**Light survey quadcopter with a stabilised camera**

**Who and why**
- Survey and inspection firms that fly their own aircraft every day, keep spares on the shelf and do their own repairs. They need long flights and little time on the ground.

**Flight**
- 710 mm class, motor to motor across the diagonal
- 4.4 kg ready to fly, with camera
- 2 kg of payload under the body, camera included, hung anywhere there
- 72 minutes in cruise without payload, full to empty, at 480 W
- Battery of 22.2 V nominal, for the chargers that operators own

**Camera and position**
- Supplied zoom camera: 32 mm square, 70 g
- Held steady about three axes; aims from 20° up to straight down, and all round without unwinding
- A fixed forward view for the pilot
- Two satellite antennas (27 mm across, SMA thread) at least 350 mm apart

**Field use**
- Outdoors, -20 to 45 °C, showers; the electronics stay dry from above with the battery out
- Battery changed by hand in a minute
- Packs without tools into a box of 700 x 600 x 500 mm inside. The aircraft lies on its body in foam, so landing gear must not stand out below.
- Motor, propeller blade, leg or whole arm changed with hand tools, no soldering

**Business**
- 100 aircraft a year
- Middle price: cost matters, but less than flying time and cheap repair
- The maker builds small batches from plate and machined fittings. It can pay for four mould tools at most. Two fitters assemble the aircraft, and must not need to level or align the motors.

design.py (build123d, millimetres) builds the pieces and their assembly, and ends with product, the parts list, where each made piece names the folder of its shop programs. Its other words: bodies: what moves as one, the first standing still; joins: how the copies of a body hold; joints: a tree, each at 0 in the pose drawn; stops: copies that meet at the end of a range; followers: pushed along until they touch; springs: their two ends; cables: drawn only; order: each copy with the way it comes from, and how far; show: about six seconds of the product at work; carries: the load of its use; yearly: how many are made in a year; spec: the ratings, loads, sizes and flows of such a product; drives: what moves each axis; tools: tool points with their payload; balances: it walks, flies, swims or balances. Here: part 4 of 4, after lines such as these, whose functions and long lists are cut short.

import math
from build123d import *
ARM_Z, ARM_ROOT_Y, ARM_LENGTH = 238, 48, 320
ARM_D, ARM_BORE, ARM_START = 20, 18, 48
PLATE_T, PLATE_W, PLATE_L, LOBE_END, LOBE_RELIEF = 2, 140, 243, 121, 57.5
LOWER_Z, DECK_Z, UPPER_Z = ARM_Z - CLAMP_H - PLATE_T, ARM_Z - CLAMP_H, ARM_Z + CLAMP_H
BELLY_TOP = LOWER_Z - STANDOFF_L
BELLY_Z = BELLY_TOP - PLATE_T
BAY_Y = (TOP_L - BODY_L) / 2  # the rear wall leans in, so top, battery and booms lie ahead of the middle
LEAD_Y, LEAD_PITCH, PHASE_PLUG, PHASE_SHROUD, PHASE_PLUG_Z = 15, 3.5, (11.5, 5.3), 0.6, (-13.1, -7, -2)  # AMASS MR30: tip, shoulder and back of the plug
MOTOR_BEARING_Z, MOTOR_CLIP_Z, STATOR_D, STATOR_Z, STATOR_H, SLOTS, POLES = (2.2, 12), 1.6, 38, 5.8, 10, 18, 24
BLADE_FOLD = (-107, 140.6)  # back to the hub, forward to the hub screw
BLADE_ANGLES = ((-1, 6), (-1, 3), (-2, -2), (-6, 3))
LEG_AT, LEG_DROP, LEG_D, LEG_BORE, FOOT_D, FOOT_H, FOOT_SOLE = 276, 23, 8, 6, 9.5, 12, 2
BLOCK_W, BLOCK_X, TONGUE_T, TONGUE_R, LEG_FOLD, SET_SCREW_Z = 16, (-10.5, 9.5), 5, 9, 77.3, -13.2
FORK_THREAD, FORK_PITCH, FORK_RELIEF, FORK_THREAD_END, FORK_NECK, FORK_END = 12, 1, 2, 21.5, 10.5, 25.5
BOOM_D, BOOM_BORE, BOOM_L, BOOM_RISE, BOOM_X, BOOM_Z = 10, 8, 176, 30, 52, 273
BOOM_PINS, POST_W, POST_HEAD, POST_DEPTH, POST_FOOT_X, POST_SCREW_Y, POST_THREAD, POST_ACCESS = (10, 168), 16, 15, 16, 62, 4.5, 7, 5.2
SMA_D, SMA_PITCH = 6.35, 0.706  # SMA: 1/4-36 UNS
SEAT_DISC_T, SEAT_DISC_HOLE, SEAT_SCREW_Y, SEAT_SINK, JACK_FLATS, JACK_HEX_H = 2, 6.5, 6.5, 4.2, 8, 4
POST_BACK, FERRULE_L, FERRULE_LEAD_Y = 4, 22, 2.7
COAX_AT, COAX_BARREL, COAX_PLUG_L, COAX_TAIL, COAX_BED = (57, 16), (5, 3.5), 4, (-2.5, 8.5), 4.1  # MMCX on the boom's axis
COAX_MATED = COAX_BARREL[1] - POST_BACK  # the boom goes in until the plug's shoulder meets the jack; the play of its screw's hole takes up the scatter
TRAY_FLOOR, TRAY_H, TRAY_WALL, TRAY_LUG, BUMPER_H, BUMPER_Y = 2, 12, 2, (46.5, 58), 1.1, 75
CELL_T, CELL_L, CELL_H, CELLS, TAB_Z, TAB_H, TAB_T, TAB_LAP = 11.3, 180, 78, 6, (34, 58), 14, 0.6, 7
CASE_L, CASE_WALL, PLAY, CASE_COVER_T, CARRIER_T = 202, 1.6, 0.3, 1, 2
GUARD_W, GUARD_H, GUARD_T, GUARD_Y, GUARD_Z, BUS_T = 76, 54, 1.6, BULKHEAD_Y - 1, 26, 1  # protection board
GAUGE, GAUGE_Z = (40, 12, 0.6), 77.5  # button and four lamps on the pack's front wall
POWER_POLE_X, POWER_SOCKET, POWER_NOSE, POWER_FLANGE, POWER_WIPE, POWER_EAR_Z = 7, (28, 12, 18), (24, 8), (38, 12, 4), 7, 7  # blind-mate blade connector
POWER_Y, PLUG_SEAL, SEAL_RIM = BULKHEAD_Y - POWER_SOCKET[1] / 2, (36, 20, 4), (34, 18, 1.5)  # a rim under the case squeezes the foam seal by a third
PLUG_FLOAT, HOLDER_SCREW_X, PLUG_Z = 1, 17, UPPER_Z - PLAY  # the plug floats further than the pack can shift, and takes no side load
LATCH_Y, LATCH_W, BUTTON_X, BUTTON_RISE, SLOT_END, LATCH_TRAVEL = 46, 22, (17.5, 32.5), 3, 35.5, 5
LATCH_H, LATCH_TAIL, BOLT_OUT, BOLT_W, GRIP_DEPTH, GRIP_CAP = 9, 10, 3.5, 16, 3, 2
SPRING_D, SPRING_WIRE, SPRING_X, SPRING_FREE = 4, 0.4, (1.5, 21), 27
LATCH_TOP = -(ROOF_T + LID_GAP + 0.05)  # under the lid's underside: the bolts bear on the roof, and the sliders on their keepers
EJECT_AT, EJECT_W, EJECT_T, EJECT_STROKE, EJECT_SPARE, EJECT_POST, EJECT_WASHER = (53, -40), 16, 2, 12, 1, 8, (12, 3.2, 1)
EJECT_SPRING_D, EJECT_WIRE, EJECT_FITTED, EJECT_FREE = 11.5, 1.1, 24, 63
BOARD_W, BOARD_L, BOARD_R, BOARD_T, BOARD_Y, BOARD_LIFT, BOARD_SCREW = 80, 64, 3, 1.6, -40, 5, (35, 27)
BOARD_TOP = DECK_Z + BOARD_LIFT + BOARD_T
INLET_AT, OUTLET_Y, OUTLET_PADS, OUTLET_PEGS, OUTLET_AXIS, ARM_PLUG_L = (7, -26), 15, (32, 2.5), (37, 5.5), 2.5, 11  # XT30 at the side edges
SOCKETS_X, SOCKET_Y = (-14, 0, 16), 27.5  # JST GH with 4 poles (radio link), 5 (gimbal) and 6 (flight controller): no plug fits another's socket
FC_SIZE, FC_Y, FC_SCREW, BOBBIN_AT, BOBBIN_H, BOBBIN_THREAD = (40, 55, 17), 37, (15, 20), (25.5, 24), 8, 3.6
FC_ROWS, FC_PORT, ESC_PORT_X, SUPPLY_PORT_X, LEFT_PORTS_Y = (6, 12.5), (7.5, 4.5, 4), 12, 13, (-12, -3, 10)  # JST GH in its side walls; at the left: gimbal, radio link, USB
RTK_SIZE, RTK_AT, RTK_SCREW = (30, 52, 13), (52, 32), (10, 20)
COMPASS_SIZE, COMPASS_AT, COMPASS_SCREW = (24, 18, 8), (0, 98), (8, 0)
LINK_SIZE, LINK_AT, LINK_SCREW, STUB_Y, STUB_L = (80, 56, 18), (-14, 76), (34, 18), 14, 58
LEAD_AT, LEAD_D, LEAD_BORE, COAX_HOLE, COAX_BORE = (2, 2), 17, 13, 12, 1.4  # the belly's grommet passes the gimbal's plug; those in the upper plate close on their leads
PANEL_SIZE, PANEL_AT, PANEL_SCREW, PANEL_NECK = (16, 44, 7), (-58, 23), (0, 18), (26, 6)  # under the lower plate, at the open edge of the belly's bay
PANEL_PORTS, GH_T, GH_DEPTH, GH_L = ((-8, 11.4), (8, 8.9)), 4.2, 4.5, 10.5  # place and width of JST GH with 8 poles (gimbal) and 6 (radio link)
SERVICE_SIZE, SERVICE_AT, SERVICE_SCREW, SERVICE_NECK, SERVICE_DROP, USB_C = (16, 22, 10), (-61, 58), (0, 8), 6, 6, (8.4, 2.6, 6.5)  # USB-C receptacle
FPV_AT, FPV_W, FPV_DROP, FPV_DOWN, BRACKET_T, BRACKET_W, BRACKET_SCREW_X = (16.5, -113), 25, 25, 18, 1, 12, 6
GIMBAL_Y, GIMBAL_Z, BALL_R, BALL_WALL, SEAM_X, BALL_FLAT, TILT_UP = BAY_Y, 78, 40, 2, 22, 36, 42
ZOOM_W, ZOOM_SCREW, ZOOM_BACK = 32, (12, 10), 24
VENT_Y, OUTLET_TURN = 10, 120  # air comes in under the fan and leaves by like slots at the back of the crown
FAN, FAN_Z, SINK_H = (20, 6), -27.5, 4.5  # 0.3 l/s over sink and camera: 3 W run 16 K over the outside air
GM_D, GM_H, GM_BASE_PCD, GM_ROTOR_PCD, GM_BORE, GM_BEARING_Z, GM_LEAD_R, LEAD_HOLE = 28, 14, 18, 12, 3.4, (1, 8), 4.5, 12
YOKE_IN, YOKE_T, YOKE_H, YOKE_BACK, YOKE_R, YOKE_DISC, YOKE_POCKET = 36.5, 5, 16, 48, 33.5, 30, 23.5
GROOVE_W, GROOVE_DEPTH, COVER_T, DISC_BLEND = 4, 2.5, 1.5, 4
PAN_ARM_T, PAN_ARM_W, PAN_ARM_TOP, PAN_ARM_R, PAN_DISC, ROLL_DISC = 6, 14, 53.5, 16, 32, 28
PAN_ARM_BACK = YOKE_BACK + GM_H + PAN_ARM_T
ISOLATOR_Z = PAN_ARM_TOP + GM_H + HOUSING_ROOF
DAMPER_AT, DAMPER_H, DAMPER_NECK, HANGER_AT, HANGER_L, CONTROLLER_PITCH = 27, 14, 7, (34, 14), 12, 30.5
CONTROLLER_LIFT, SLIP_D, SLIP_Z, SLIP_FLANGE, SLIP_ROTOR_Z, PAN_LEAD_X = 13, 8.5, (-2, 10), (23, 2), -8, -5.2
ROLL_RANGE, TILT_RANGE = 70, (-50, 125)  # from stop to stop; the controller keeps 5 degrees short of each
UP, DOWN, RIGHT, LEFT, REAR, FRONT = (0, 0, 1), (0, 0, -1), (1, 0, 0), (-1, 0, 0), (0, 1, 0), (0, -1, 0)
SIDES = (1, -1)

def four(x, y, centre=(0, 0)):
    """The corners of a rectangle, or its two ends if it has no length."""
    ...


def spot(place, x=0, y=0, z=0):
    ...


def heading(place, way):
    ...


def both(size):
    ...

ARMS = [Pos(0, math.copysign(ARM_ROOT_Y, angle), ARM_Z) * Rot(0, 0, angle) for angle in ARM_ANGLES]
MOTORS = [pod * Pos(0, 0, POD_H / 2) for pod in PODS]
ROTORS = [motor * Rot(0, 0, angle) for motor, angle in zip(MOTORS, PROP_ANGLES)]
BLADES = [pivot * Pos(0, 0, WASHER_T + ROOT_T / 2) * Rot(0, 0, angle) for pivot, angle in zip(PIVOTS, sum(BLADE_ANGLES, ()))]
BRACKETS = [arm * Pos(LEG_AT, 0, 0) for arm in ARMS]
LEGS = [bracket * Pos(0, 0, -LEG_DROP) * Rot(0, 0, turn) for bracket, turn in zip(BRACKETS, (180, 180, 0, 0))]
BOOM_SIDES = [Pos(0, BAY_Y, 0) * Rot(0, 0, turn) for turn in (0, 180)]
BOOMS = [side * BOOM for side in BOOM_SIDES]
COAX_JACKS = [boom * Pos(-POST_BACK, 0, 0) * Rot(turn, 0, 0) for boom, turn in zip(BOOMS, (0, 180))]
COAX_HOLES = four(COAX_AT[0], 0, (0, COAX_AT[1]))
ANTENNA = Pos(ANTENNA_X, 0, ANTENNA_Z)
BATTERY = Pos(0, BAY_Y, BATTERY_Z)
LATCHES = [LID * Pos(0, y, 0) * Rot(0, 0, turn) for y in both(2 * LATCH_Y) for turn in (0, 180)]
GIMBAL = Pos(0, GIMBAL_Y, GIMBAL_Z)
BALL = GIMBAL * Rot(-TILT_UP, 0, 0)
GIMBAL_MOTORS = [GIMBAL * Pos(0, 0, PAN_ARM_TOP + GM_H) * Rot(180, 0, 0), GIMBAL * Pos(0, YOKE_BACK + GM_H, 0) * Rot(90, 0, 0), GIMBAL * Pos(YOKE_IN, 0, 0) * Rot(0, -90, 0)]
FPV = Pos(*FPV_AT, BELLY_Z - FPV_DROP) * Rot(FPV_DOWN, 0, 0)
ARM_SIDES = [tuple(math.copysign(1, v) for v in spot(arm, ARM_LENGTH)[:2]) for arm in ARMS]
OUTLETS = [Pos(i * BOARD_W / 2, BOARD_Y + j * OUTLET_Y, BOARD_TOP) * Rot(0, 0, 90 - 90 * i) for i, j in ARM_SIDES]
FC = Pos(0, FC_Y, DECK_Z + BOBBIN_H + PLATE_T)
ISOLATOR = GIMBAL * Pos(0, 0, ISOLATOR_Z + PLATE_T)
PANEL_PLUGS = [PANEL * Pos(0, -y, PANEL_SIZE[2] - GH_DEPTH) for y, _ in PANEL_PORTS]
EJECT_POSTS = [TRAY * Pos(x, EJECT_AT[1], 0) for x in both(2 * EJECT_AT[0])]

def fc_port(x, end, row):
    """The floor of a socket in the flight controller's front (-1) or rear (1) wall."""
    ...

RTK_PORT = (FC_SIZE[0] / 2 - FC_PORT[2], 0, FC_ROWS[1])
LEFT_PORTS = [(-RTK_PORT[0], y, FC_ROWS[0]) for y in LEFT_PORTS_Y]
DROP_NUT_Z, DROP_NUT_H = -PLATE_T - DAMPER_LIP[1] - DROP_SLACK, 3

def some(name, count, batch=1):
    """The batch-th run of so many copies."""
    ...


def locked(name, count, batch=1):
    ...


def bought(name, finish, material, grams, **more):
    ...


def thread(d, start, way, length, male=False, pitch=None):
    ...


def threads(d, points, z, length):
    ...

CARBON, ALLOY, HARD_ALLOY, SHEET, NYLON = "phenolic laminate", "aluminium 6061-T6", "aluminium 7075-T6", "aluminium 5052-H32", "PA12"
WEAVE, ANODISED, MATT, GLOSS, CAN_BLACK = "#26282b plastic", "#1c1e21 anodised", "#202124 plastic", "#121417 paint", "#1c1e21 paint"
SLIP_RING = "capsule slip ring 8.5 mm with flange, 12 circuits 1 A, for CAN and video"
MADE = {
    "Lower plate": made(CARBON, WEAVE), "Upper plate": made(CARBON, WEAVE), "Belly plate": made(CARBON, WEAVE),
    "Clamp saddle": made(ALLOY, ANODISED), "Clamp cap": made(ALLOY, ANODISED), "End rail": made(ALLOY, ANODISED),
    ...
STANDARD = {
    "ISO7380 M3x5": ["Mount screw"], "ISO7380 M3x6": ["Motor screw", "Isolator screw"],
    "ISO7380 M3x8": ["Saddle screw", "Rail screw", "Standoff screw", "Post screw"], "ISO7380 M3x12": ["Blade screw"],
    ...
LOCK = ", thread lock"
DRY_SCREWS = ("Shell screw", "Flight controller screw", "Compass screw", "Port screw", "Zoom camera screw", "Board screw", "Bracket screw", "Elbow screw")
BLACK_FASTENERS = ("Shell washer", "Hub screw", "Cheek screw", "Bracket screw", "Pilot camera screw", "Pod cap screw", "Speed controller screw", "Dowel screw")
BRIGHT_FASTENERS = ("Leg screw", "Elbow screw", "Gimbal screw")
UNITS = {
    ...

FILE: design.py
    "Service port cap": bought("dust cap for USB-C", "black rubber", "silicone", 0.2),
    "Belly grommet": bought("rubber grommet, bore 13, for a hole of 17 in 2 mm plate", "black rubber", "rubber EPDM", 0.9),
    "Board spacer": bought("nylon spacer 3.2 x 6 x 5", "black plastic", "PA6", 0.1),
    "Controller mount": bought("silicone vibration mount 8 x 8, M3 both ends", "blue rubber", "silicone", 1, threads=[thread(3, (0, 0, 0), UP, BOBBIN_THREAD), thread(3, (0, 0, BOBBIN_H), DOWN, BOBBIN_THREAD)]),
    "Flight controller": bought("flight controller with inertial and pressure sensors, 5 V 2.5 W", "#2b2d30 plastic", "ABS", 45, threads=threads(2.5, four(*FC_SCREW), 0, 5)),
    "RTK receiver": bought("two-antenna RTK GNSS receiver, 5 V 1 W", "#2b2d30 paint", ALLOY, 28, threads=threads(2.5, four(*RTK_SCREW), 0, 5)),
    "Compass": bought("magnetometer module, 5 V 0.1 W", "black plastic", "ABS", 5, threads=threads(2.5, four(*COMPASS_SCREW), 0, 5)),
    "Radio link": bought("data and video radio link 10 km, 12 V 6 W", ANODISED, ALLOY, 74,
                         threads=[*threads(2.5, four(*LINK_SCREW), 0, 5), thread(SMA_D, (-LINK_SIZE[0] / 2, STUB_Y, LINK_SIZE[2] / 2), LEFT, 7, True)]),
    "Stub antenna": bought("2.4 GHz stub antenna, SMA", "#35312e plastic", "ABS", 6, threads=threads(SMA_D, [(0, 0)], 0, 8)),
    "Pilot camera": bought("pilot's video camera, 12 V 1.5 W", "#303234 paint", ALLOY, 22, threads=[thread(2, (side * FPV_W / 2, 0, 0), (-side, 0, 0), 5) for side in SIDES]),
    "Damper": bought("gimbal damper ball 14 mm, 200 g", "black rubber", "silicone", 1.5),  # the most loaded one carries 140 g
    "Anti-drop pin": bought("anti-drop pin for a 14 mm damper ball", ANODISED, ALLOY, 0.7, threads=[thread(2, (0, 0, DROP_NUT_Z), DOWN, DROP_NUT_H, True)]),
    "Anti-drop nut" + LOCK: bought("knurled nut M2 x 10", ANODISED, ALLOY, 0.6, threads=threads(2, [(0, 0)], 0, DROP_NUT_H)),
    "Slip ring stator": bought(SLIP_RING, ANODISED, ALLOY, 3),
    "Slip ring rotor": bought(SLIP_RING, "brass", "brass C360", 1),
    "Gimbal controller": bought("three-axis gimbal controller, CAN, for 6S supply, with its own converter 12 V 3 A, lacquered", "green plastic", "FR4", 9, threads=threads(2, four(CONTROLLER_PITCH / 2, CONTROLLER_PITCH / 2), 0, 6)),
    "Zoom camera": bought("10x zoom camera module with inertial sensor and microSD recorder, 12 V 3 W", "black plastic", "PC", 70, threads=[thread(2, (-ZOOM_W / 2, y, z), RIGHT, 4) for y, z in four(*ZOOM_SCREW)]),
    "Camera window": bought("coated glass window 24 x 1", "clear", "glass", 1.1),
    "Camera heat sink": bought("finned heat sink 20 x 20 x 4.5 with thermal tape", ANODISED, "aluminium 6063-T6", 2.2),
    "Camera fan": bought("axial fan 20 x 20 x 6, 12 V 0.4 W, IP54", "black plastic", "PBT-GF30", 2.5),
    "Card door": bought("rubber blanking grommet for a hole of 18 in a 2 mm wall", "black rubber", "rubber EPDM", 1.3),
}
pieces = {name: {"folder": name.lower().replace(" ", "_"), **entry} for name, entry in MADE.items()} | UNITS
for size, names in STANDARD.items():
    for name in names:
        set_wet = name.endswith("screw") and size.startswith("ISO") and name not in DRY_SCREWS
        finish = "stainless steel" if name in BRIGHT_FASTENERS else ("black plastic" if "washer" in name else "blackened steel") if name in BLACK_FASTENERS else None
        pieces[name + LOCK * set_wet] = {"bought": size, **({"finish": finish} if finish else {})}

QUAD, AXES = (1, 2, 3, 4), ("pan", "roll", "tilt")
BLADE_NAMES = some("Propeller blade CCW", 4) + some("Propeller blade CW", 4)
SPIN = (1, 1, -1, -1)


def motor_fixed(n):
    return [f"Motor base-{n}", f"Motor stator-{n}", f"Motor winding-{n}", *some("Motor bearing outer ring", 2, n)]


def motor_turning(n):
    return [f"Motor bell-{n}", f"Motor magnets-{n}", f"Motor shaft-{n}", f"Motor circlip-{n}", *some("Motor bearing inner ring", 2, n)]


def gimbal_fixed(n):
    return [f"Gimbal motor base-{n}", f"Gimbal encoder-{n}", f"Gimbal motor stator-{n}", f"Gimbal motor winding-{n}", *some("Gimbal bearing outer ring", 2, n)]


def gimbal_turning(n):
    return [f"Gimbal motor rotor-{n}", f"Gimbal motor magnets-{n}", *some("Gimbal bearing inner ring", 2, n)]


bodies = {"frame": ["Lower plate-1"]}
joins, joints, stops, drives, springs = [], [], [], [], []
for n, rotor, bracket_place, spin in zip(QUAD, ROTORS, BRACKETS, SPIN):
    bodies[f"rotor {n}"] = [*motor_turning(n), f"Propeller hub-{n}", f"Hub plate-{n}", *locked("Hub screw", 2, n), *some("Pivot bush", 2, n), *locked("Blade screw", 2, n),
                            *some("Blade washer", 2, n), *some("Blade washer", 2, n + 4), *some("Blade spring washer", 2, n)]
    bodies[f"leg {n}"] = [f"Leg fork-{n}", f"Pivot bush-{n + 8}", *locked("Leg screw", 1, n), f"Leg tube-{n}", f"Leg core-{n}", f"Sleeve friction ring-{n}", f"Foot-{n}"]
    bodies[f"sleeve {n}"] = [f"Lock sleeve-{n}"]
    pivot = spot(bracket_place, z=-LEG_DROP)
    joints += [{"name": f"rotor {n}", "type": "hinge", "on": "frame", "moves": f"rotor {n}", "at": spot(rotor), "axis": (0, 0, spin)},
               {"name": f"leg fold {n}", "type": "hinge", "on": "frame", "moves": f"leg {n}", "at": pivot, "axis": heading(bracket_place, REAR), "range": [0, LEG_FOLD],
                "after": {f"leg lock {n}": 1440}, "lifted": True, "holds_by": [f"Lock sleeve-{n}", f"Leg bracket-{n}"]},
               {"name": f"leg lock {n}", "type": "screw", "on": f"leg {n}", "moves": f"sleeve {n}", "at": pivot, "axis": DOWN, "pitch": FORK_PITCH, "range": [0, 360 * (FORK_END - TONGUE_R + 0.5) / FORK_PITCH], "comes_out": True}]
    stops += [{"joint": f"leg fold {n}", "at": 0, "between": [f"Leg fork-{n}", f"Leg bracket-{n}"]},
              {"joint": f"leg fold {n}", "at": LEG_FOLD, "between": [f"Leg tube-{n}", "Belly plate-1"]},
              {"joint": f"leg lock {n}", "at": 0, "between": [f"Lock sleeve-{n}", f"Leg bracket-{n}"]}]
    drives += [{"joint": f"rotor {n}", "by": [f"Motor stator-{n}", f"Motor magnets-{n}"], "rated": 0.42, "peak": 0.8, "speed": 46500, "brake": False}]
    joins += [[f"Arm tube-{n}", f"Motor pod-{n}", "glue"], [f"Tube plug-{n}", f"Arm tube-{n}", "glue"], [f"Lamp lens-{n}", f"Motor pod-{n}", "glue"],
              [f"Thermal pad-{n}", f"Pod cap-{n}", "glue"], [f"Motor plug-{n}", f"Plug collar-{n}", "glue"],
              [f"Arm dowel-{n}", f"Clamp saddle-{2 * n - 1}", "press"], [f"Leg core-{n}", f"Leg tube-{n}", "glue"],
              [f"Arm socket-{n}", "Distribution board-1", "solder"], [f"Arm plug-{n}", f"Arm socket-{n}", "press"],
              [f"Leg tube-{n}", f"Leg fork-{n}", "glue"], [f"Foot-{n}", f"Leg tube-{n}", "press"]]  # the rubber foot is stretched on
for k, (name, place, parked) in enumerate(zip(BLADE_NAMES, BLADES, sum(BLADE_ANGLES, ())), 1):
    n = (k + 1) // 2
    spin = SPIN[n - 1]
    bodies[f"blade {k}"] = [name]
    joints += [{"name": f"blade fold {k}", "type": "hinge", "on": f"rotor {n}", "moves": f"blade {k}", "at": spot(place), "axis": (0, 0, spin),
                "range": [angle - spin * parked for angle in BLADE_FOLD], "holds_by": [f"Blade washer-{k}", name]}]
bodies["battery"] = ["Battery case-1", "Battery socket-1", *some("Battery cell", CELLS), *some("Cell liner", 2), "Battery protection board-1", "Battery lid-1", *some("Lid screw", 4),
                     *some("Latch spring", 4), *some("Latch keeper", 2), *some("Keeper screw", 8), *some("Cell spacer", CELLS), *some("End pad", 2), "Cell carrier-1", "Case cover-1", "Lid gasket-1", "Charge display-1"]
joints += [{"name": "battery lift", "type": "slide", "on": "frame", "moves": "battery", "at": spot(BATTERY), "axis": UP, "range": [0, 110], "comes_out": True, "holds_by": ["Latch-1", "Shell-1"],
            "after": {f"latch {n}": LATCH_TRAVEL for n in QUAD}}]
bodies["ejector"] = ["Ejector-1"]
joints += [{"name": "ejector", "type": "slide", "on": "frame", "moves": "ejector", "at": spot(BATTERY, 0, EJECT_AT[1]), "axis": UP, "range": [-EJECT_SPARE, EJECT_STROKE]}]
followers = [{"joint": "ejector", "between": ["Ejector-1", "Battery case-1"], "toward": 1}]
stops += [{"joint": "battery lift", "at": 0, "between": ["Battery case-1", "Battery seat-1"]},
          {"joint": "ejector", "at": -EJECT_SPARE, "between": ["Ejector-1", "Battery tray-1"]}, {"joint": "ejector", "at": EJECT_STROKE, "between": ["Ejector-1", "Ejector washer-1"]}]
springs += [{"copy": f"Ejector spring-{n}", "from": ["frame", spot(place, z=TRAY_FLOOR)], "to": ["ejector", spot(place, z=TRAY_FLOOR + EJECT_FITTED)]} for n, place in enumerate(EJECT_POSTS, 1)]
for n, place in zip(QUAD, LATCHES):
    bodies[f"latch {n}"] = [f"Latch-{n}"]
    joints += [{"name": f"latch {n}", "type": "slide", "on": "battery", "moves": f"latch {n}", "at": spot(place, LATCH_TAIL), "axis": heading(place, LEFT), "range": [0, LATCH_TRAVEL]}]
    stops += [{"joint": f"latch {n}", "at": 0, "between": [f"Latch-{n}", "Battery case-1"]}, {"joint": f"latch {n}", "at": LATCH_TRAVEL, "between": [f"Latch-{n}", "Battery lid-1"]}]
    springs += [{"copy": f"Latch spring-{n}", "from": ["battery", spot(place, SPRING_X[0], 0, LATCH_TOP - LATCH_H / 2)], "to": [f"latch {n}", spot(place, SPRING_X[1], 0, LATCH_TOP - LATCH_H / 2)]}]
bodies["pan"] = [*gimbal_turning(1), *locked("Rotor screw", 4), "Pan arm-1", "Pan arm cover-1", *gimbal_fixed(2), *locked("Stator screw", 4), "Slip ring rotor-1", "Roll stop pin-1"]
bodies["roll"] = [*gimbal_turning(2), *locked("Rotor screw", 4, 2), *some("Roll washer", 4), "Yoke-1", *some("Yoke cover", 2), *locked("Yoke screw", 8), *gimbal_fixed(3), "Idler hub-1", "Idler bearing inner ring-1",
                  "Tilt stop pin-1"]
bodies["tilt"] = [*gimbal_turning(3), *locked("Tilt rotor screw", 4), "Ball band-1", "Drive cheek-1", "Idler cheek-1", "Idler bearing outer ring-1", *some("Cheek screw", 8),
                  "Zoom camera-1", *some("Zoom camera screw", 4), "Camera window-1", *some("Ball dowel", 4), "Camera heat sink-1", "Camera fan-1", "Card door-1"]
for n, (name, on, axis, span) in enumerate(zip(AXES, ("frame", "pan", "roll"), (UP, REAR, RIGHT), (None, [-ROLL_RANGE, ROLL_RANGE], [TILT_UP + angle for angle in TILT_RANGE])), 1):
    joints += [{"name": f"gimbal {name}", "type": "hinge", "on": on, "moves": name, "at": spot(GIMBAL_MOTORS[n - 1]), "axis": axis, **({"range": span} if span else {})}]
    drives += [{"joint": f"gimbal {name}", "by": [f"Gimbal motor stator-{n}", f"Gimbal motor magnets-{n}"], "rated": 0.03, "peak": 0.06, "speed": 120, "brake": False}]
stops += [{"joint": "gimbal roll", "at": side * ROLL_RANGE, "between": ["Yoke-1", "Roll stop pin-1"]} for side in SIDES]
stops += [{"joint": "gimbal tilt", "at": TILT_UP + angle, "between": ["Idler cheek-1", "Tilt stop pin-1"]} for angle in TILT_RANGE]
joins += [["Card door-1", "Ball band-1", "snap"], ["Belly grommet-1", "Belly plate-1", "snap"], *[[name, "Upper plate-1", "snap"] for name in some("Coax grommet", 2)]]
joins += [[f"{one}-{n}", f"{other}-{n}", "glue"] for one, other in (("Coax plug", "Boom ferrule"), ("Boom ferrule", "Boom tube"), ("Coax jack", "Boom post")) for n in (1, 2)]
joins += [["Roll stop pin-1", "Pan arm-1", "press"], ["Tilt stop pin-1", "Idler hub-1", "press"], *[[name, "Ball band-1", "press"] for name in some("Ball dowel", 4)]]
joins += [["Slip ring rotor-1", "Gimbal motor rotor-1", "glue"], *[[f"Anti-drop pin-{n}", f"Damper-{n}", "press"] for n in QUAD]]
joins += [["Gimbal plug-1", "Payload panel-1", "press"], ["Link plug-1", "Payload panel-1", "press"], ["Service port cap-1", "Service port-1", "press"],
          *[[f"Boom seal-{n}", f"Boom post-{n}", "press"] for n in (1, 2)]]
joins += [["Battery socket-1", "Cell carrier-1", "glue"], ["Battery protection board-1", "Cell carrier-1", "glue"], ["Case cover-1", "Battery case-1", "glue"], ["Cell carrier-1", "Battery case-1", "glue"],
          ["Camera window-1", "Ball band-1", "glue"], ["Camera fan-1", "Ball band-1", "glue"], ["Camera heat sink-1", "Zoom camera-1", "glue"]]
joins += [[name, "Battery protection board-1", "solder"] for name in some("Battery cell", CELLS)]
joins += [[name, f"Isolator {level} plate-1", "snap"] for name in some("Damper", 4) for level in ("upper", "lower")]
# Foam, cells and gimbal covers are stuck on with double-sided tape; the covers peel off to reach the screws under them
joins += [["Battery seat-1", "Battery tray-1", "glue"], ["Plug seal-1", "Upper plate-1", "glue"], ["Charge display-1", "Battery case-1", "glue"],
          ["Cell liner-1", f"Battery cell-{CELLS}", "glue"], ["Cell liner-2", "Battery cell-1", "glue"],
          *[[f"Cell spacer-{n}", f"Battery cell-{n}", "glue"] for n in range(1, CELLS + 1)], *[[name, "Battery cell-3", "glue"] for name in some("End pad", 2)], ["Lid gasket-1", "Battery lid-1", "glue"],
          *[[name, "Battery case-1", "glue"] for name in some("Battery cell", CELLS)], ["Pan arm cover-1", "Pan arm-1", "glue"], *[[name, "Yoke-1", "glue"] for name in some("Yoke cover", 2)]]
# Retaining compound: the bearing finds its place on the motor's axis, and sets there only after the yoke's screws are tight
joins += [["Idler bearing outer ring-1", "Idler cheek-1", "glue"], ["Idler bearing inner ring-1", "Idler hub-1", "glue"]]


# ---- Order of assembly
def put(names, way=None, travel=30, **more):
    return {"put": [names] if isinstance(names, str) else names, **({"from": way, "travel": travel} if way else {}), **more}


def group(name, steps, way, travel):
    return [{"group": name, "steps": steps}, put("@" + name, way, travel)]


def arm_steps(n):
    inward = heading(ARMS[n - 1], LEFT)
    plug = [put(f"Plug collar-{n}"), put(f"Motor plug-{n}", DOWN)]  # it hangs on the motor's leads, and drops into the roof just ahead of the motor
    controller = [put(f"Pod cap-{n}"), put(f"Thermal pad-{n}", UP), put(f"Speed controller-{n}", UP), put(locked("Speed controller screw", 2, n), DOWN)]
    bracket = [put(f"Leg bracket-{n}"), put(f"Arm dowel-{n + 4}", UP), *[put(locked("Dowel screw", 1, 2 * n - k), heading(ARMS[n - 1], way)) for k, way in ((1, REAR), (0, FRONT))]]
    return [put(f"Motor pod-{n}"), *group(f"motor plug {n}", plug, UP, 30), put(motor_fixed(n) + motor_turning(n), UP), put(locked("Motor screw", 4, n), DOWN), put(f"Lamp lens-{n}", DOWN),
            put(f"Arm tube-{n}", inward), put(f"Tube plug-{n}", inward, 80), *group(f"controller {n}", controller, DOWN, 30), put(locked("Pod cap screw", 4, n), DOWN),
            *group(f"bracket {n}", bracket, DOWN, 30), put(f"Leg collar cap-{n}", UP), put(locked("Collar screw", 2, n), UP), put(f"Pivot bush-{n + 8}", heading(LEGS[n - 1], REAR)),
            *group(f"leg {n}", [put(f"Leg tube-{n}"), put(f"Leg core-{n}", UP, 40), put(f"Leg fork-{n}", UP)], DOWN, 30), put(locked("Leg screw", 1, n), heading(LEGS[n - 1], REAR)),
            put(f"Sleeve friction ring-{n}", DOWN, 215), put(f"Lock sleeve-{n}", DOWN, 215), put(f"Foot-{n}", DOWN)]


def propeller_steps(n):
    return [put(f"Propeller hub-{n}"), put(some("Pivot bush", 2, n), UP), put(some("Blade washer", 2, n), UP), put(BLADE_NAMES[2 * n - 2:2 * n], UP),
            put(some("Blade washer", 2, n + 4), UP), put(some("Blade spring washer", 2, n), UP), put(f"Hub plate-{n}", UP), put(locked("Blade screw", 2, n), UP)]


def boom_steps(n):
    return [put(f"Antenna elbow-{n}"), put(f"Antenna jack-{n}", UP), put(f"Antenna seat-{n}", UP), put(some("Antenna seat screw", 2, n), UP), put(f"Boom tube-{n}", heading(BOOMS[n - 1], LEFT)),
            put(f"Boom ferrule-{n}", heading(BOOMS[n - 1], LEFT)), put(f"Coax plug-{n}", heading(BOOMS[n - 1], LEFT)),
            put(f"Elbow screw-{n}", FRONT), put(f"Elbow nut-{n}", REAR), put(f"RTK antenna-{n}", UP)]


ball_steps = [put("Ball band-1"), put("Camera window-1", heading(BALL, FRONT)), put("Camera fan-1", path=[heading(BALL, (0, 0, 15)), (50, 0, 0)]),
              *group("camera", [put("Zoom camera-1"), put("Camera heat sink-1", heading(BALL, DOWN))], RIGHT, 50), put(some("Zoom camera screw", 4), LEFT), put("Card door-1", heading(BALL, REAR)),
              put(some("Ball dowel", 2), RIGHT), put(some("Ball dowel", 2, 2), LEFT),
              *group("tilt drive", [put("Drive cheek-1"), put(gimbal_fixed(3) + gimbal_turning(3), RIGHT), put(locked("Tilt rotor screw", 4), LEFT)], RIGHT, 30),
              *group("idler", [put("Idler cheek-1"), put(["Idler bearing outer ring-1", "Idler bearing inner ring-1"], LEFT), put("Idler hub-1", LEFT), put("Tilt stop pin-1", LEFT)], LEFT, 30),
              put(some("Cheek screw", 4), RIGHT), put(some("Cheek screw", 4, 2), LEFT)]
gimbal_steps = [put("Isolator lower plate-1"), put("Pan housing-1", DOWN), put(gimbal_fixed(1) + gimbal_turning(1), DOWN),
                put(["Slip ring stator-1", "Slip ring rotor-1"], UP), put(locked("Pan stator screw", 4), UP),
                put("Gimbal controller-1", UP), put(locked("Gimbal controller screw", 4), DOWN), put(some("Damper", 4), UP),
                *group("hanger", [put("Isolator upper plate-1"), put(some("Isolator standoff", 4), UP), put(locked("Isolator screw", 4), DOWN)], UP, 30),
                put(some("Anti-drop pin", 4), UP), put(locked("Anti-drop nut", 4), DOWN),
                *group("pan arm", [put("Pan arm-1"), put("Roll stop pin-1", REAR)], DOWN, 30), put(locked("Rotor screw", 4), DOWN),
                *group("yoke", [put("Yoke-1"), put(gimbal_fixed(2) + gimbal_turning(2), REAR), put(some("Roll washer", 4), FRONT), put(locked("Rotor screw", 4, 2), FRONT)], FRONT, 100),
                put(locked("Stator screw", 4), REAR), *group("ball", ball_steps, FRONT, 70), put(locked("Yoke screw", 4), RIGHT), put(locked("Yoke screw", 4, 2), LEFT),
                put("Yoke cover-1", RIGHT), put("Yoke cover-2", LEFT), put("Pan arm cover-1", REAR, 60)]
belly_steps = [put("Belly plate-1"), put("Belly grommet-1", UP), put("Radio link-1", UP), put(locked("Link screw", 4), DOWN), put("Stub antenna-1", LEFT),
               put("Camera bracket-1", DOWN), put(some("Bracket screw", 2), UP), put(some("Bracket nut", 2), DOWN, 40),
               put("Pilot camera-1", DOWN), put(locked("Pilot camera screw", 1), RIGHT), put(locked("Pilot camera screw", 1, 2), LEFT),
               *group("gimbal", gimbal_steps, DOWN, 50), put(locked("Gimbal screw", 4), UP)]
lid_steps = [put("Battery lid-1"), *[step for n in QUAD for step in group(f"latch {n}", [put(f"Latch-{n}"), put(f"Latch spring-{n}", heading(LATCHES[n - 1], LEFT))], DOWN, 30)],
             put(some("Latch keeper", 2), DOWN), put(some("Keeper screw", 8), DOWN), put("Lid gasket-1", DOWN)]
# Carrier and board slide on over the tabs; tabs and the socket's leads are then soldered from the open front, and the pack goes into its case
cell_steps = [put("Battery cell-1"), *[put(name, RIGHT) for n in range(1, CELLS) for name in (f"Cell spacer-{n}", f"Battery cell-{n + 1}")], put("Cell liner-1", RIGHT), put("Cell liner-2", LEFT),
              put(f"Cell spacer-{CELLS}", UP), put("End pad-1", REAR), put("End pad-2", FRONT), put("Cell carrier-1", FRONT), put("Battery protection board-1", FRONT), put("Battery socket-1", FRONT)]
battery_steps = [put("Battery case-1"), *group("cells", cell_steps, UP, 100), put("Charge display-1", FRONT), put("Case cover-1", UP), *group("lid", lid_steps, UP, 30),
                 put(some("Lid screw", 2), REAR), put(some("Lid screw", 2, 2), FRONT)]
deck_steps = [put("Upper plate-1"), put("Battery tray-1", UP), put(some("Tray screw", 4), DOWN), put("Battery seat-1", UP), put("Plug seal-1", UP), put(some("Coax grommet", 2), UP),
              put(some("Ejector spring", 2), UP, 45), put("Ejector-1", UP, 45), put(some("Ejector washer", 2), UP), put(some("Ejector screw", 2), UP),
              *[step for n in (1, 2) for step in group(f"post {n}", [put(f"Boom post-{n}"), put(f"Coax jack-{n}", heading(BOOMS[n - 1], LEFT)), put(f"Boom seal-{n}", heading(BOOMS[n - 1], RIGHT))], UP, 30)],
              put(locked("Post screw", 4), DOWN)]
controller_steps = [put("Controller tray-1"), put("Flight controller-1", UP), put(some("Flight controller screw", 4), DOWN)]
# The battery plug's leads are soldered to the board on the bench, and the board is lacquered with its sockets masked; both are then lowered in together. The upper plate carries no power lead
board_steps = [put("Distribution board-1"), put(some("Arm socket", 4), UP)]
airframe_steps = [put("Lower plate-1"), put(["Payload panel-1", "Service port-1"], DOWN), put(some("Port screw", 4), UP), put("Service port cap-1", LEFT),
                  put(some("Clamp saddle", 8), UP), put(locked("Saddle screw", 16), DOWN), put(some("End rail", 2), UP), put(locked("Rail screw", 4), DOWN),
                  put(some("Belly standoff", 4), DOWN), put(locked("Standoff screw", 4), UP),
                  put(some("Arm dowel", 4), UP), put("Plug holder-1", UP), put(some("Holder screw", 2), DOWN),
                  put(some("Board spacer", 4), UP), *group("board", board_steps, UP, 30), put("Battery plug-1", UP), put(some("Board screw", 4), UP), put(some("Board nut", 4), DOWN),
                  put(some("Controller mount", 4), UP), put(locked("Mount screw", 4), DOWN), *group("flight controller", controller_steps, UP, 30), put(locked("Mount screw", 4, 2), UP),
                  put(["RTK receiver-1", "Compass-1"], UP), put(locked("Module screw", 4) + some("Compass screw", 2), DOWN),
                  *[step for n in QUAD for step in group(f"arm {n}", arm_steps(n), UP, 270)], *[put(f"Arm plug-{n}", heading(place, RIGHT), 10) for n, place in zip(QUAD, OUTLETS)],
                  put(some("Clamp cap", 8), UP), *group("deck", deck_steps, UP, 40), put(locked("Clamp screw", 16), UP, 40),
                  put("Shell-1", UP, 100), put(some("Shell washer", 2), REAR), put(some("Shell screw", 2), REAR), put(some("Shell washer", 2, 2), FRONT), put(some("Shell screw", 2, 2), FRONT),
                  *[step for n in (1, 2) for step in (*group(f"boom {n}", boom_steps(n), heading(BOOMS[n - 1], RIGHT), 60), put(locked("Boom screw", 1, n), heading(BOOMS[n - 1], UP), 110))],
                  *group("belly", belly_steps, DOWN, 60), put(locked("Standoff screw", 4, 2), DOWN), put(["Gimbal plug-1", "Link plug-1"], DOWN, 8)]
squeezed = {f"Latch-{n}": heading(place, (-LATCH_TRAVEL, 0, 0)) for n, place in zip(QUAD, LATCHES)}
order = [{"group": "airframe", "steps": airframe_steps}, {"group": "battery", "steps": battery_steps}, put("@battery"), put("@airframe", DOWN, 115, aside=squeezed),
         *[step for n in QUAD for step in (*group(f"propeller {n}", propeller_steps(n), UP, 30), put(locked("Hub screw", 2, n), UP))]]


# ---- Cables
def lead(d, colour, *corners, on="frame"):
    """A cable along straight runs, bent at three and a half diameters.
    A corner is (x, y, z), with its own radius as a fourth, or (body, corner) from where on the cable rides on that body."""
    points, owners, radii = [], [], []
    for corner in corners:
        on, point = corner if isinstance(corner[0], str) else (on, corner)
        points.append(Vector(point[:3]))
        radii.append(point[3] if len(point) > 3 else 3.5 * d)
        owners.append(on)
    ways = [(b - a).normalized() for a, b in zip(points, points[1:])]
    through = [(owners[0], points[0], ways[0])]
    for owner, point, radius, before, after in zip(owners[1:], points[1:], radii[1:], ways, ways[1:]):
        reach = radius * math.tan(math.radians(before.get_angle(after)) / 2)
        through += [(owner, point - before * reach, before), (owner, point + after * reach, after)] if reach > 0.05 else [(owner, point, after)]
    through.append((owners[-1], points[-1], ways[-1]))
    return {"d": d, "finish": f"{colour} rubber", "through": [[owner, tuple(point), tuple(way)] for owner, point, way in through]}


# Supply rails
#   22.2 V, 27 A in hover, 42 A with the rated load, 100 A for seconds: six cells, fused pack board, blade connector, 10 AWG pair, shunt on the distribution board.
#     From an XT30 there a twisted 16 AWG pair (25 A at most) runs in each arm to its 40 A speed controller, and on through an MR30 to the motor.
#     A rotor hovers at 5,000 rpm and 0.24 N m; with the rated load at 5,750 rpm and 0.33 N m (0.37 at the rear, if the load hangs at the aft holes), against 0.42 rated.
#     It lifts 29 N at 7,750 rpm and 0.58 N m: 1.8 times its share of the greatest weight, 6.7 kg.
#   22.2 V through a 2 A fuse of its own: gimbal controller, whose converter gives 12 V to the three motors with their drivers and encoders, the zoom camera and its fan.
#   5 V 3 A from one of the board's converters: flight controller, and through it RTK receiver and compass.
#   12 V 3 A from the other: radio link with the pilot's camera, and nothing else.
# Signals: the flight controller has a lead to each speed controller, the compass, the radio link, the RTK receiver (with the exposure mark), the
#   gimbal controller (aim, zoom, heading, trigger and exposure mark) and the USB-C service port, and reads volts and amps on its supply lead.
#   The pack reports charge, each cell's volts and its temperature by CAN, through the connector's signal pins, to flight controller or charger. While the
#   aircraft is armed its board only warns, which starts the flight home; it opens its switches on the ground and on charge.
#   A coaxial lead joins each RTK antenna to the receiver. Gimbal and radio link have one plug each, in the payload panel, which passes the video between them.
# There is no stop button and no brake: the radio cuts the motors, and pinching the battery's latches ejects it and isolates all rails.
cables = []

for side, colour in zip(SIDES, ("black", "red")):
    x, inlet, outlet_z = side * POWER_POLE_X, (side * INLET_AT[0], BOARD_Y + INLET_AT[1]), PLUG_Z - 8
    cables += [lead(4.2, colour, spot(BATTERY, x, POWER_Y, GUARD_Z), spot(BATTERY, x, POWER_Y, CASE_WALL + POWER_SOCKET[2]), on="battery"),
               lead(4.2, colour, (x, BAY_Y + POWER_Y + POWER_FLANGE[1] / 2, outlet_z), (*inlet, outlet_z), (*inlet, BOARD_TOP))]
battery_port = spot(FC, *fc_port(0, -1, 1))
cables += [lead(2, "white", spot(BATTERY, 0, POWER_Y, GUARD_Z), spot(BATTERY, 0, POWER_Y, CASE_WALL + POWER_SOCKET[2]), on="battery"),
           lead(2, "white", (0, BAY_Y + POWER_Y + POWER_FLANGE[1] / 2, battery_port[2]), battery_port),
           lead(0.5, "orange", spot(BATTERY, 0, GAUGE[2] - CASE_L / 2, GAUGE_Z), spot(BATTERY, 0, GUARD_Y - 5, GAUGE_Z), on="battery")]
# Each pair leaves its plug in a loop, the slack for lowering the pod's cap. Plus lies to the left in both rear arms, so that their fields cancel at the compass.
LOOP_R, PAIR, LANE_X = 7.5, 1.25, 29
for arm, motor, outlet, (i, j) in zip(ARMS, MOTORS, OUTLETS, ARM_SIDES):
    for pole, colour in zip(SIDES, ("black", "red")):
        t, y, top = -pole * PAIR, pole * OUTLET_PADS[1], OUTLET_AXIS + 2 * LOOP_R + 0.2
        loop = [spot(outlet, ARM_PLUG_L, y, OUTLET_AXIS), *[(*spot(outlet, ARM_PLUG_L + LOOP_R + 1, y, z), LOOP_R) for z in (OUTLET_AXIS, top)]]
        if j > 0:
            turns = [(*spot(outlet, LANE_X + i * pole * PAIR - BOARD_W / 2, pole * PAIR, top), LOOP_R), spot(arm, LANE_X * math.sqrt(2) + i * pole * PAIR * 0.4, t, 1)]
        else:
            turns = [(*spot(arm, 10, t, BOARD_TOP + top - ARM_Z), LOOP_R), spot(arm, ARM_START - 10, t, 1)]
        cables += [lead(2.4, colour, *loop, *turns, spot(arm, ARM_LENGTH - 80, t, 1), spot(arm, ARM_LENGTH - 60, t, -3), spot(arm, ARM_LENGTH - 14, t, -3))]
    port = spot(FC, *fc_port(i * ESC_PORT_X, j, 1))
    signal = [port, (port[0], -ARM_ROOT_Y - ESC_PORT_X, port[2])] if j < 0 else [port, (port[0], port[1] + 10, port[2]), spot(arm, ARM_START - 16, 0, 7)]
    cables += [lead(1.6, "white", *signal, spot(arm, ARM_START - 8, 0, 4.5),
                    spot(arm, ARM_LENGTH - 80, 0, 4.5), spot(arm, ARM_LENGTH - 40, 0, -0.7), spot(arm, ARM_LENGTH - 14, 0, -0.7))]
    cables += [lead(2.4, "black", spot(motor, x, LEAD_Y, PHASE_PLUG_Z[2]), spot(motor, x, LEAD_Y, STATOR_Z - 1.2)) for x in (-LEAD_PITCH, 0, LEAD_PITCH)]
for side, boom, jack_place, (hole_x, hole_y), x in zip(BOOM_SIDES, BOOMS, COAX_JACKS, COAX_HOLES, both(16)[::-1]):
    sma, tail, under, bend_y = (RTK_AT[0] + x, RTK_AT[1] - RTK_SIZE[1] / 2 - 5, DECK_Z + 7), spot(jack_place, *COAX_TAIL), UPPER_Z - 2.5, BAY_Y - 8
    across = [(hole_x, bend_y, under)] + [(sma[0], bend_y, under)] * (hole_x < 0)
    cables += [lead(1.37, "grey", tail, (tail[0], hole_y, tail[2]), (hole_x, hole_y, tail[2]), (hole_x, hole_y, under), *across, (sma[0], bend_y, sma[2]), sma),
               lead(1.37, "grey", spot(boom, COAX_MATED + COAX_PLUG_L), spot(boom, COAX_MATED + COAX_PLUG_L + 1.7), spot(boom, BOOM_PINS[0] - 1.4, FERRULE_LEAD_Y), spot(boom, FERRULE_L + 4, FERRULE_LEAD_Y),
                    spot(boom, 60, 2.1, -2.1), spot(boom, BOOM_L - 2, 2.1, -2.1), spot(side * ANTENNA, -7.2, 0, -23), spot(side * ANTENNA, -1.1, 0, -SEAT_DISC_T - JACK_HEX_H))]
SOCKET_ROW, LOOP_Z = BOARD_Y + SOCKET_Y, UPPER_Z - 11
LINK_FRONT, LINK_LEFT, LINK_Z = LINK_AT[1] - LINK_SIZE[1] / 2, LINK_AT[0] - LINK_SIZE[0] / 2, BELLY_TOP + 9
CONTROLLER_Z = GIMBAL_Z + ISOLATOR_Z + PLATE_T + CONTROLLER_LIFT
link_x, gimbal_x, controller_x = SOCKETS_X
gimbal_port, radio_port, usb_port = (spot(FC, *port) for port in LEFT_PORTS)
supply_port, rtk_port, compass_port = spot(FC, *fc_port(SUPPLY_PORT_X, -1, 0)), spot(FC, *RTK_PORT), spot(FC, *fc_port(0, 1, 0))
gimbal_plug, link_plug = (spot(place, z=GH_L) for place in PANEL_PLUGS)
NECK_Z, BAY_Z = DECK_Z + 1, BELLY_TOP + 20
GIMBAL_LEAD = (gimbal_plug, (*gimbal_plug[:2], BAY_Z - 2), (-24, LEAD_AT[1] + 4, BAY_Z - 3), (*LEAD_AT, BAY_Z), (*LEAD_AT, CONTROLLER_Z + 5.6))
cables += [
    lead(2, "red", (controller_x, SOCKET_ROW, BOARD_TOP), (controller_x, SOCKET_ROW, supply_port[2]), (supply_port[0], 2, supply_port[2]), supply_port),
    *[lead(2, "red", (x, SOCKET_ROW, BOARD_TOP), (x, SOCKET_ROW, LOOP_Z), (PANEL_AT[0], y, LOOP_Z), (PANEL_AT[0], y, NECK_Z)) for x, y in ((link_x, PANEL_AT[1] - 10), (gimbal_x, PANEL_AT[1] - 5))],
    *[lead(2, "black", port, (PANEL_AT[0], *port[1:]), (PANEL_AT[0], port[1], NECK_Z)) for port in (gimbal_port, radio_port)],
    lead(2, "black", usb_port, (-40, *usb_port[1:]), (*SERVICE_AT, usb_port[2]), (*SERVICE_AT, NECK_Z)),
    # the belly's leads hang slack in the open bay; the gimbal's two, for supply and control, are plugged into its controller on the bench
    *[lead(2, colour, *[(x, y + aside, z) for x, y, z in GIMBAL_LEAD]) for aside, colour in zip(both(2.8), ("red", "black"))],
    lead(2.4, "black", link_plug, (*link_plug[:2], BAY_Z), (LINK_LEFT + 6, link_plug[1] + 2, LINK_Z), (LINK_LEFT + 6, LINK_FRONT, LINK_Z)),
    lead(2, "black", rtk_port, (RTK_AT[0], FC_Y, rtk_port[2]), (RTK_AT[0], FC_Y, DECK_Z + RTK_SIZE[2])),
    lead(2, "black", compass_port, (*COMPASS_AT, compass_port[2]), (*COMPASS_AT, DECK_Z + COMPASS_SIZE[2])),
    # the pilot's camera, in spiral wrap round the belly plate's nose
    lead(4, "black", spot(FPV, -FPV_W / 2, 11, -3), (-24, -103, 152), (-29, -139, 177), (-24, -95, 199), (-22, 10, LINK_Z), (-22, LINK_FRONT, LINK_Z)),
    lead(2.6, "blue", (LINK_LEFT + 20, LINK_FRONT, LINK_Z + 3), (LINK_LEFT + 20, 25, LINK_Z + 3), (-79, -14, 196), (-87, -18, 156)),
    lead(3, "black", (-87, -18, 156), (-95, -20, 139)),
]
# Gimbal: the controller feeds the pan motor and the slip ring. From its rotor three flexible leads pass the hollow shafts and grooves: four cores of 34 AWG
# (12 V and CAN) to the roll and the tilt motor, two such cores and micro-coaxial lines to the camera. They are threaded bare and crimped in place.
groove = GROOVE_DEPTH / 2
top_z, back_y, yoke_y, yoke_x = PAN_ARM_TOP - groove, PAN_ARM_BACK - groove, YOKE_BACK - groove, YOKE_IN + YOKE_T - groove


def through_pan(x):
    return [("pan", spot(ISOLATOR, x, 0, SLIP_ROTOR_Z)), spot(GIMBAL, x, 0, top_z), (*spot(GIMBAL, x, back_y, top_z), PAN_ARM_R - groove)]


def through_roll(x, side):
    return [spot(GIMBAL, x, back_y), ("roll", spot(GIMBAL, x, yoke_y)), (*spot(GIMBAL, side * yoke_x, yoke_y), YOKE_R - groove)]


cables += [
    lead(0.9, "black", (PAN_LEAD_X, GIMBAL_Y, CONTROLLER_Z), spot(GIMBAL, PAN_LEAD_X, 0, PAN_ARM_TOP + GM_H)),
    lead(1.6, "black", (0, GIMBAL_Y, CONTROLLER_Z), spot(ISOLATOR, z=SLIP_Z[1])),
    lead(0.9, "black", *through_pan(0), spot(GIMBAL, 0, back_y, GM_LEAD_R), spot(GIMBAL, 0, PAN_ARM_BACK - PAN_ARM_T, GM_LEAD_R)),
    lead(0.9, "black", *through_pan(0.95), *through_roll(0.95, 1), spot(GIMBAL, yoke_x, GM_LEAD_R), spot(GIMBAL, YOKE_IN, GM_LEAD_R)),
    lead(0.9, "orange", *through_pan(-0.95), *through_roll(-0.95, -1), spot(GIMBAL, -yoke_x), ("tilt", spot(GIMBAL, -ZOOM_W / 2))),
    lead(0.9, "red", spot(BALL, 0, -6, -ZOOM_W / 2), spot(BALL, 0, -6, FAN_Z + 5), spot(BALL, 0, VENT_Y - FAN[0] / 2, FAN_Z + 5), on="tilt"),
]

product = {
    "name": "Survey quadcopter drone with gimbal camera",
    "yearly": 100,
    "pieces": pieces, "bodies": bodies, "joins": joins, "joints": joints, "stops": stops, "followers": followers, "springs": springs, "drives": drives, "cables": cables, "order": order,
    "balances": True,
    "carries": [{"on": ["Belly plate-1"], "newtons": 20}],
    "tools": [{"on": "Belly plate-1", "at": (0, GIMBAL_Y, BELLY_Z), "payload_kg": 2}],
    "show": [{"move": {f"rotor {n}": 720 for n in QUAD} | {"gimbal tilt": TILT_UP}, "seconds": 1.5, "steady": True},
             {"move": {f"rotor {n}": 1800 for n in QUAD} | {"gimbal pan": 120, "gimbal tilt": TILT_UP + 40, "gimbal roll": 25}, "seconds": 1.5, "steady": True},
             {"move": {f"rotor {n}": 2880 for n in QUAD} | {"gimbal pan": -150, "gimbal tilt": TILT_UP + 90, "gimbal roll": -40}, "seconds": 1.5, "steady": True},
             {"move": {f"rotor {n}": 3960 for n in QUAD} | {"gimbal pan": 0, "gimbal tilt": 0, "gimbal roll": 0}, "seconds": 1.5, "steady": True}],
    "spec": {"grams": 4400, "volts": 22.2, "watts": 480, "run_hours": 1.2, "use": "outdoor", "celsius": [-20, 45]},
}
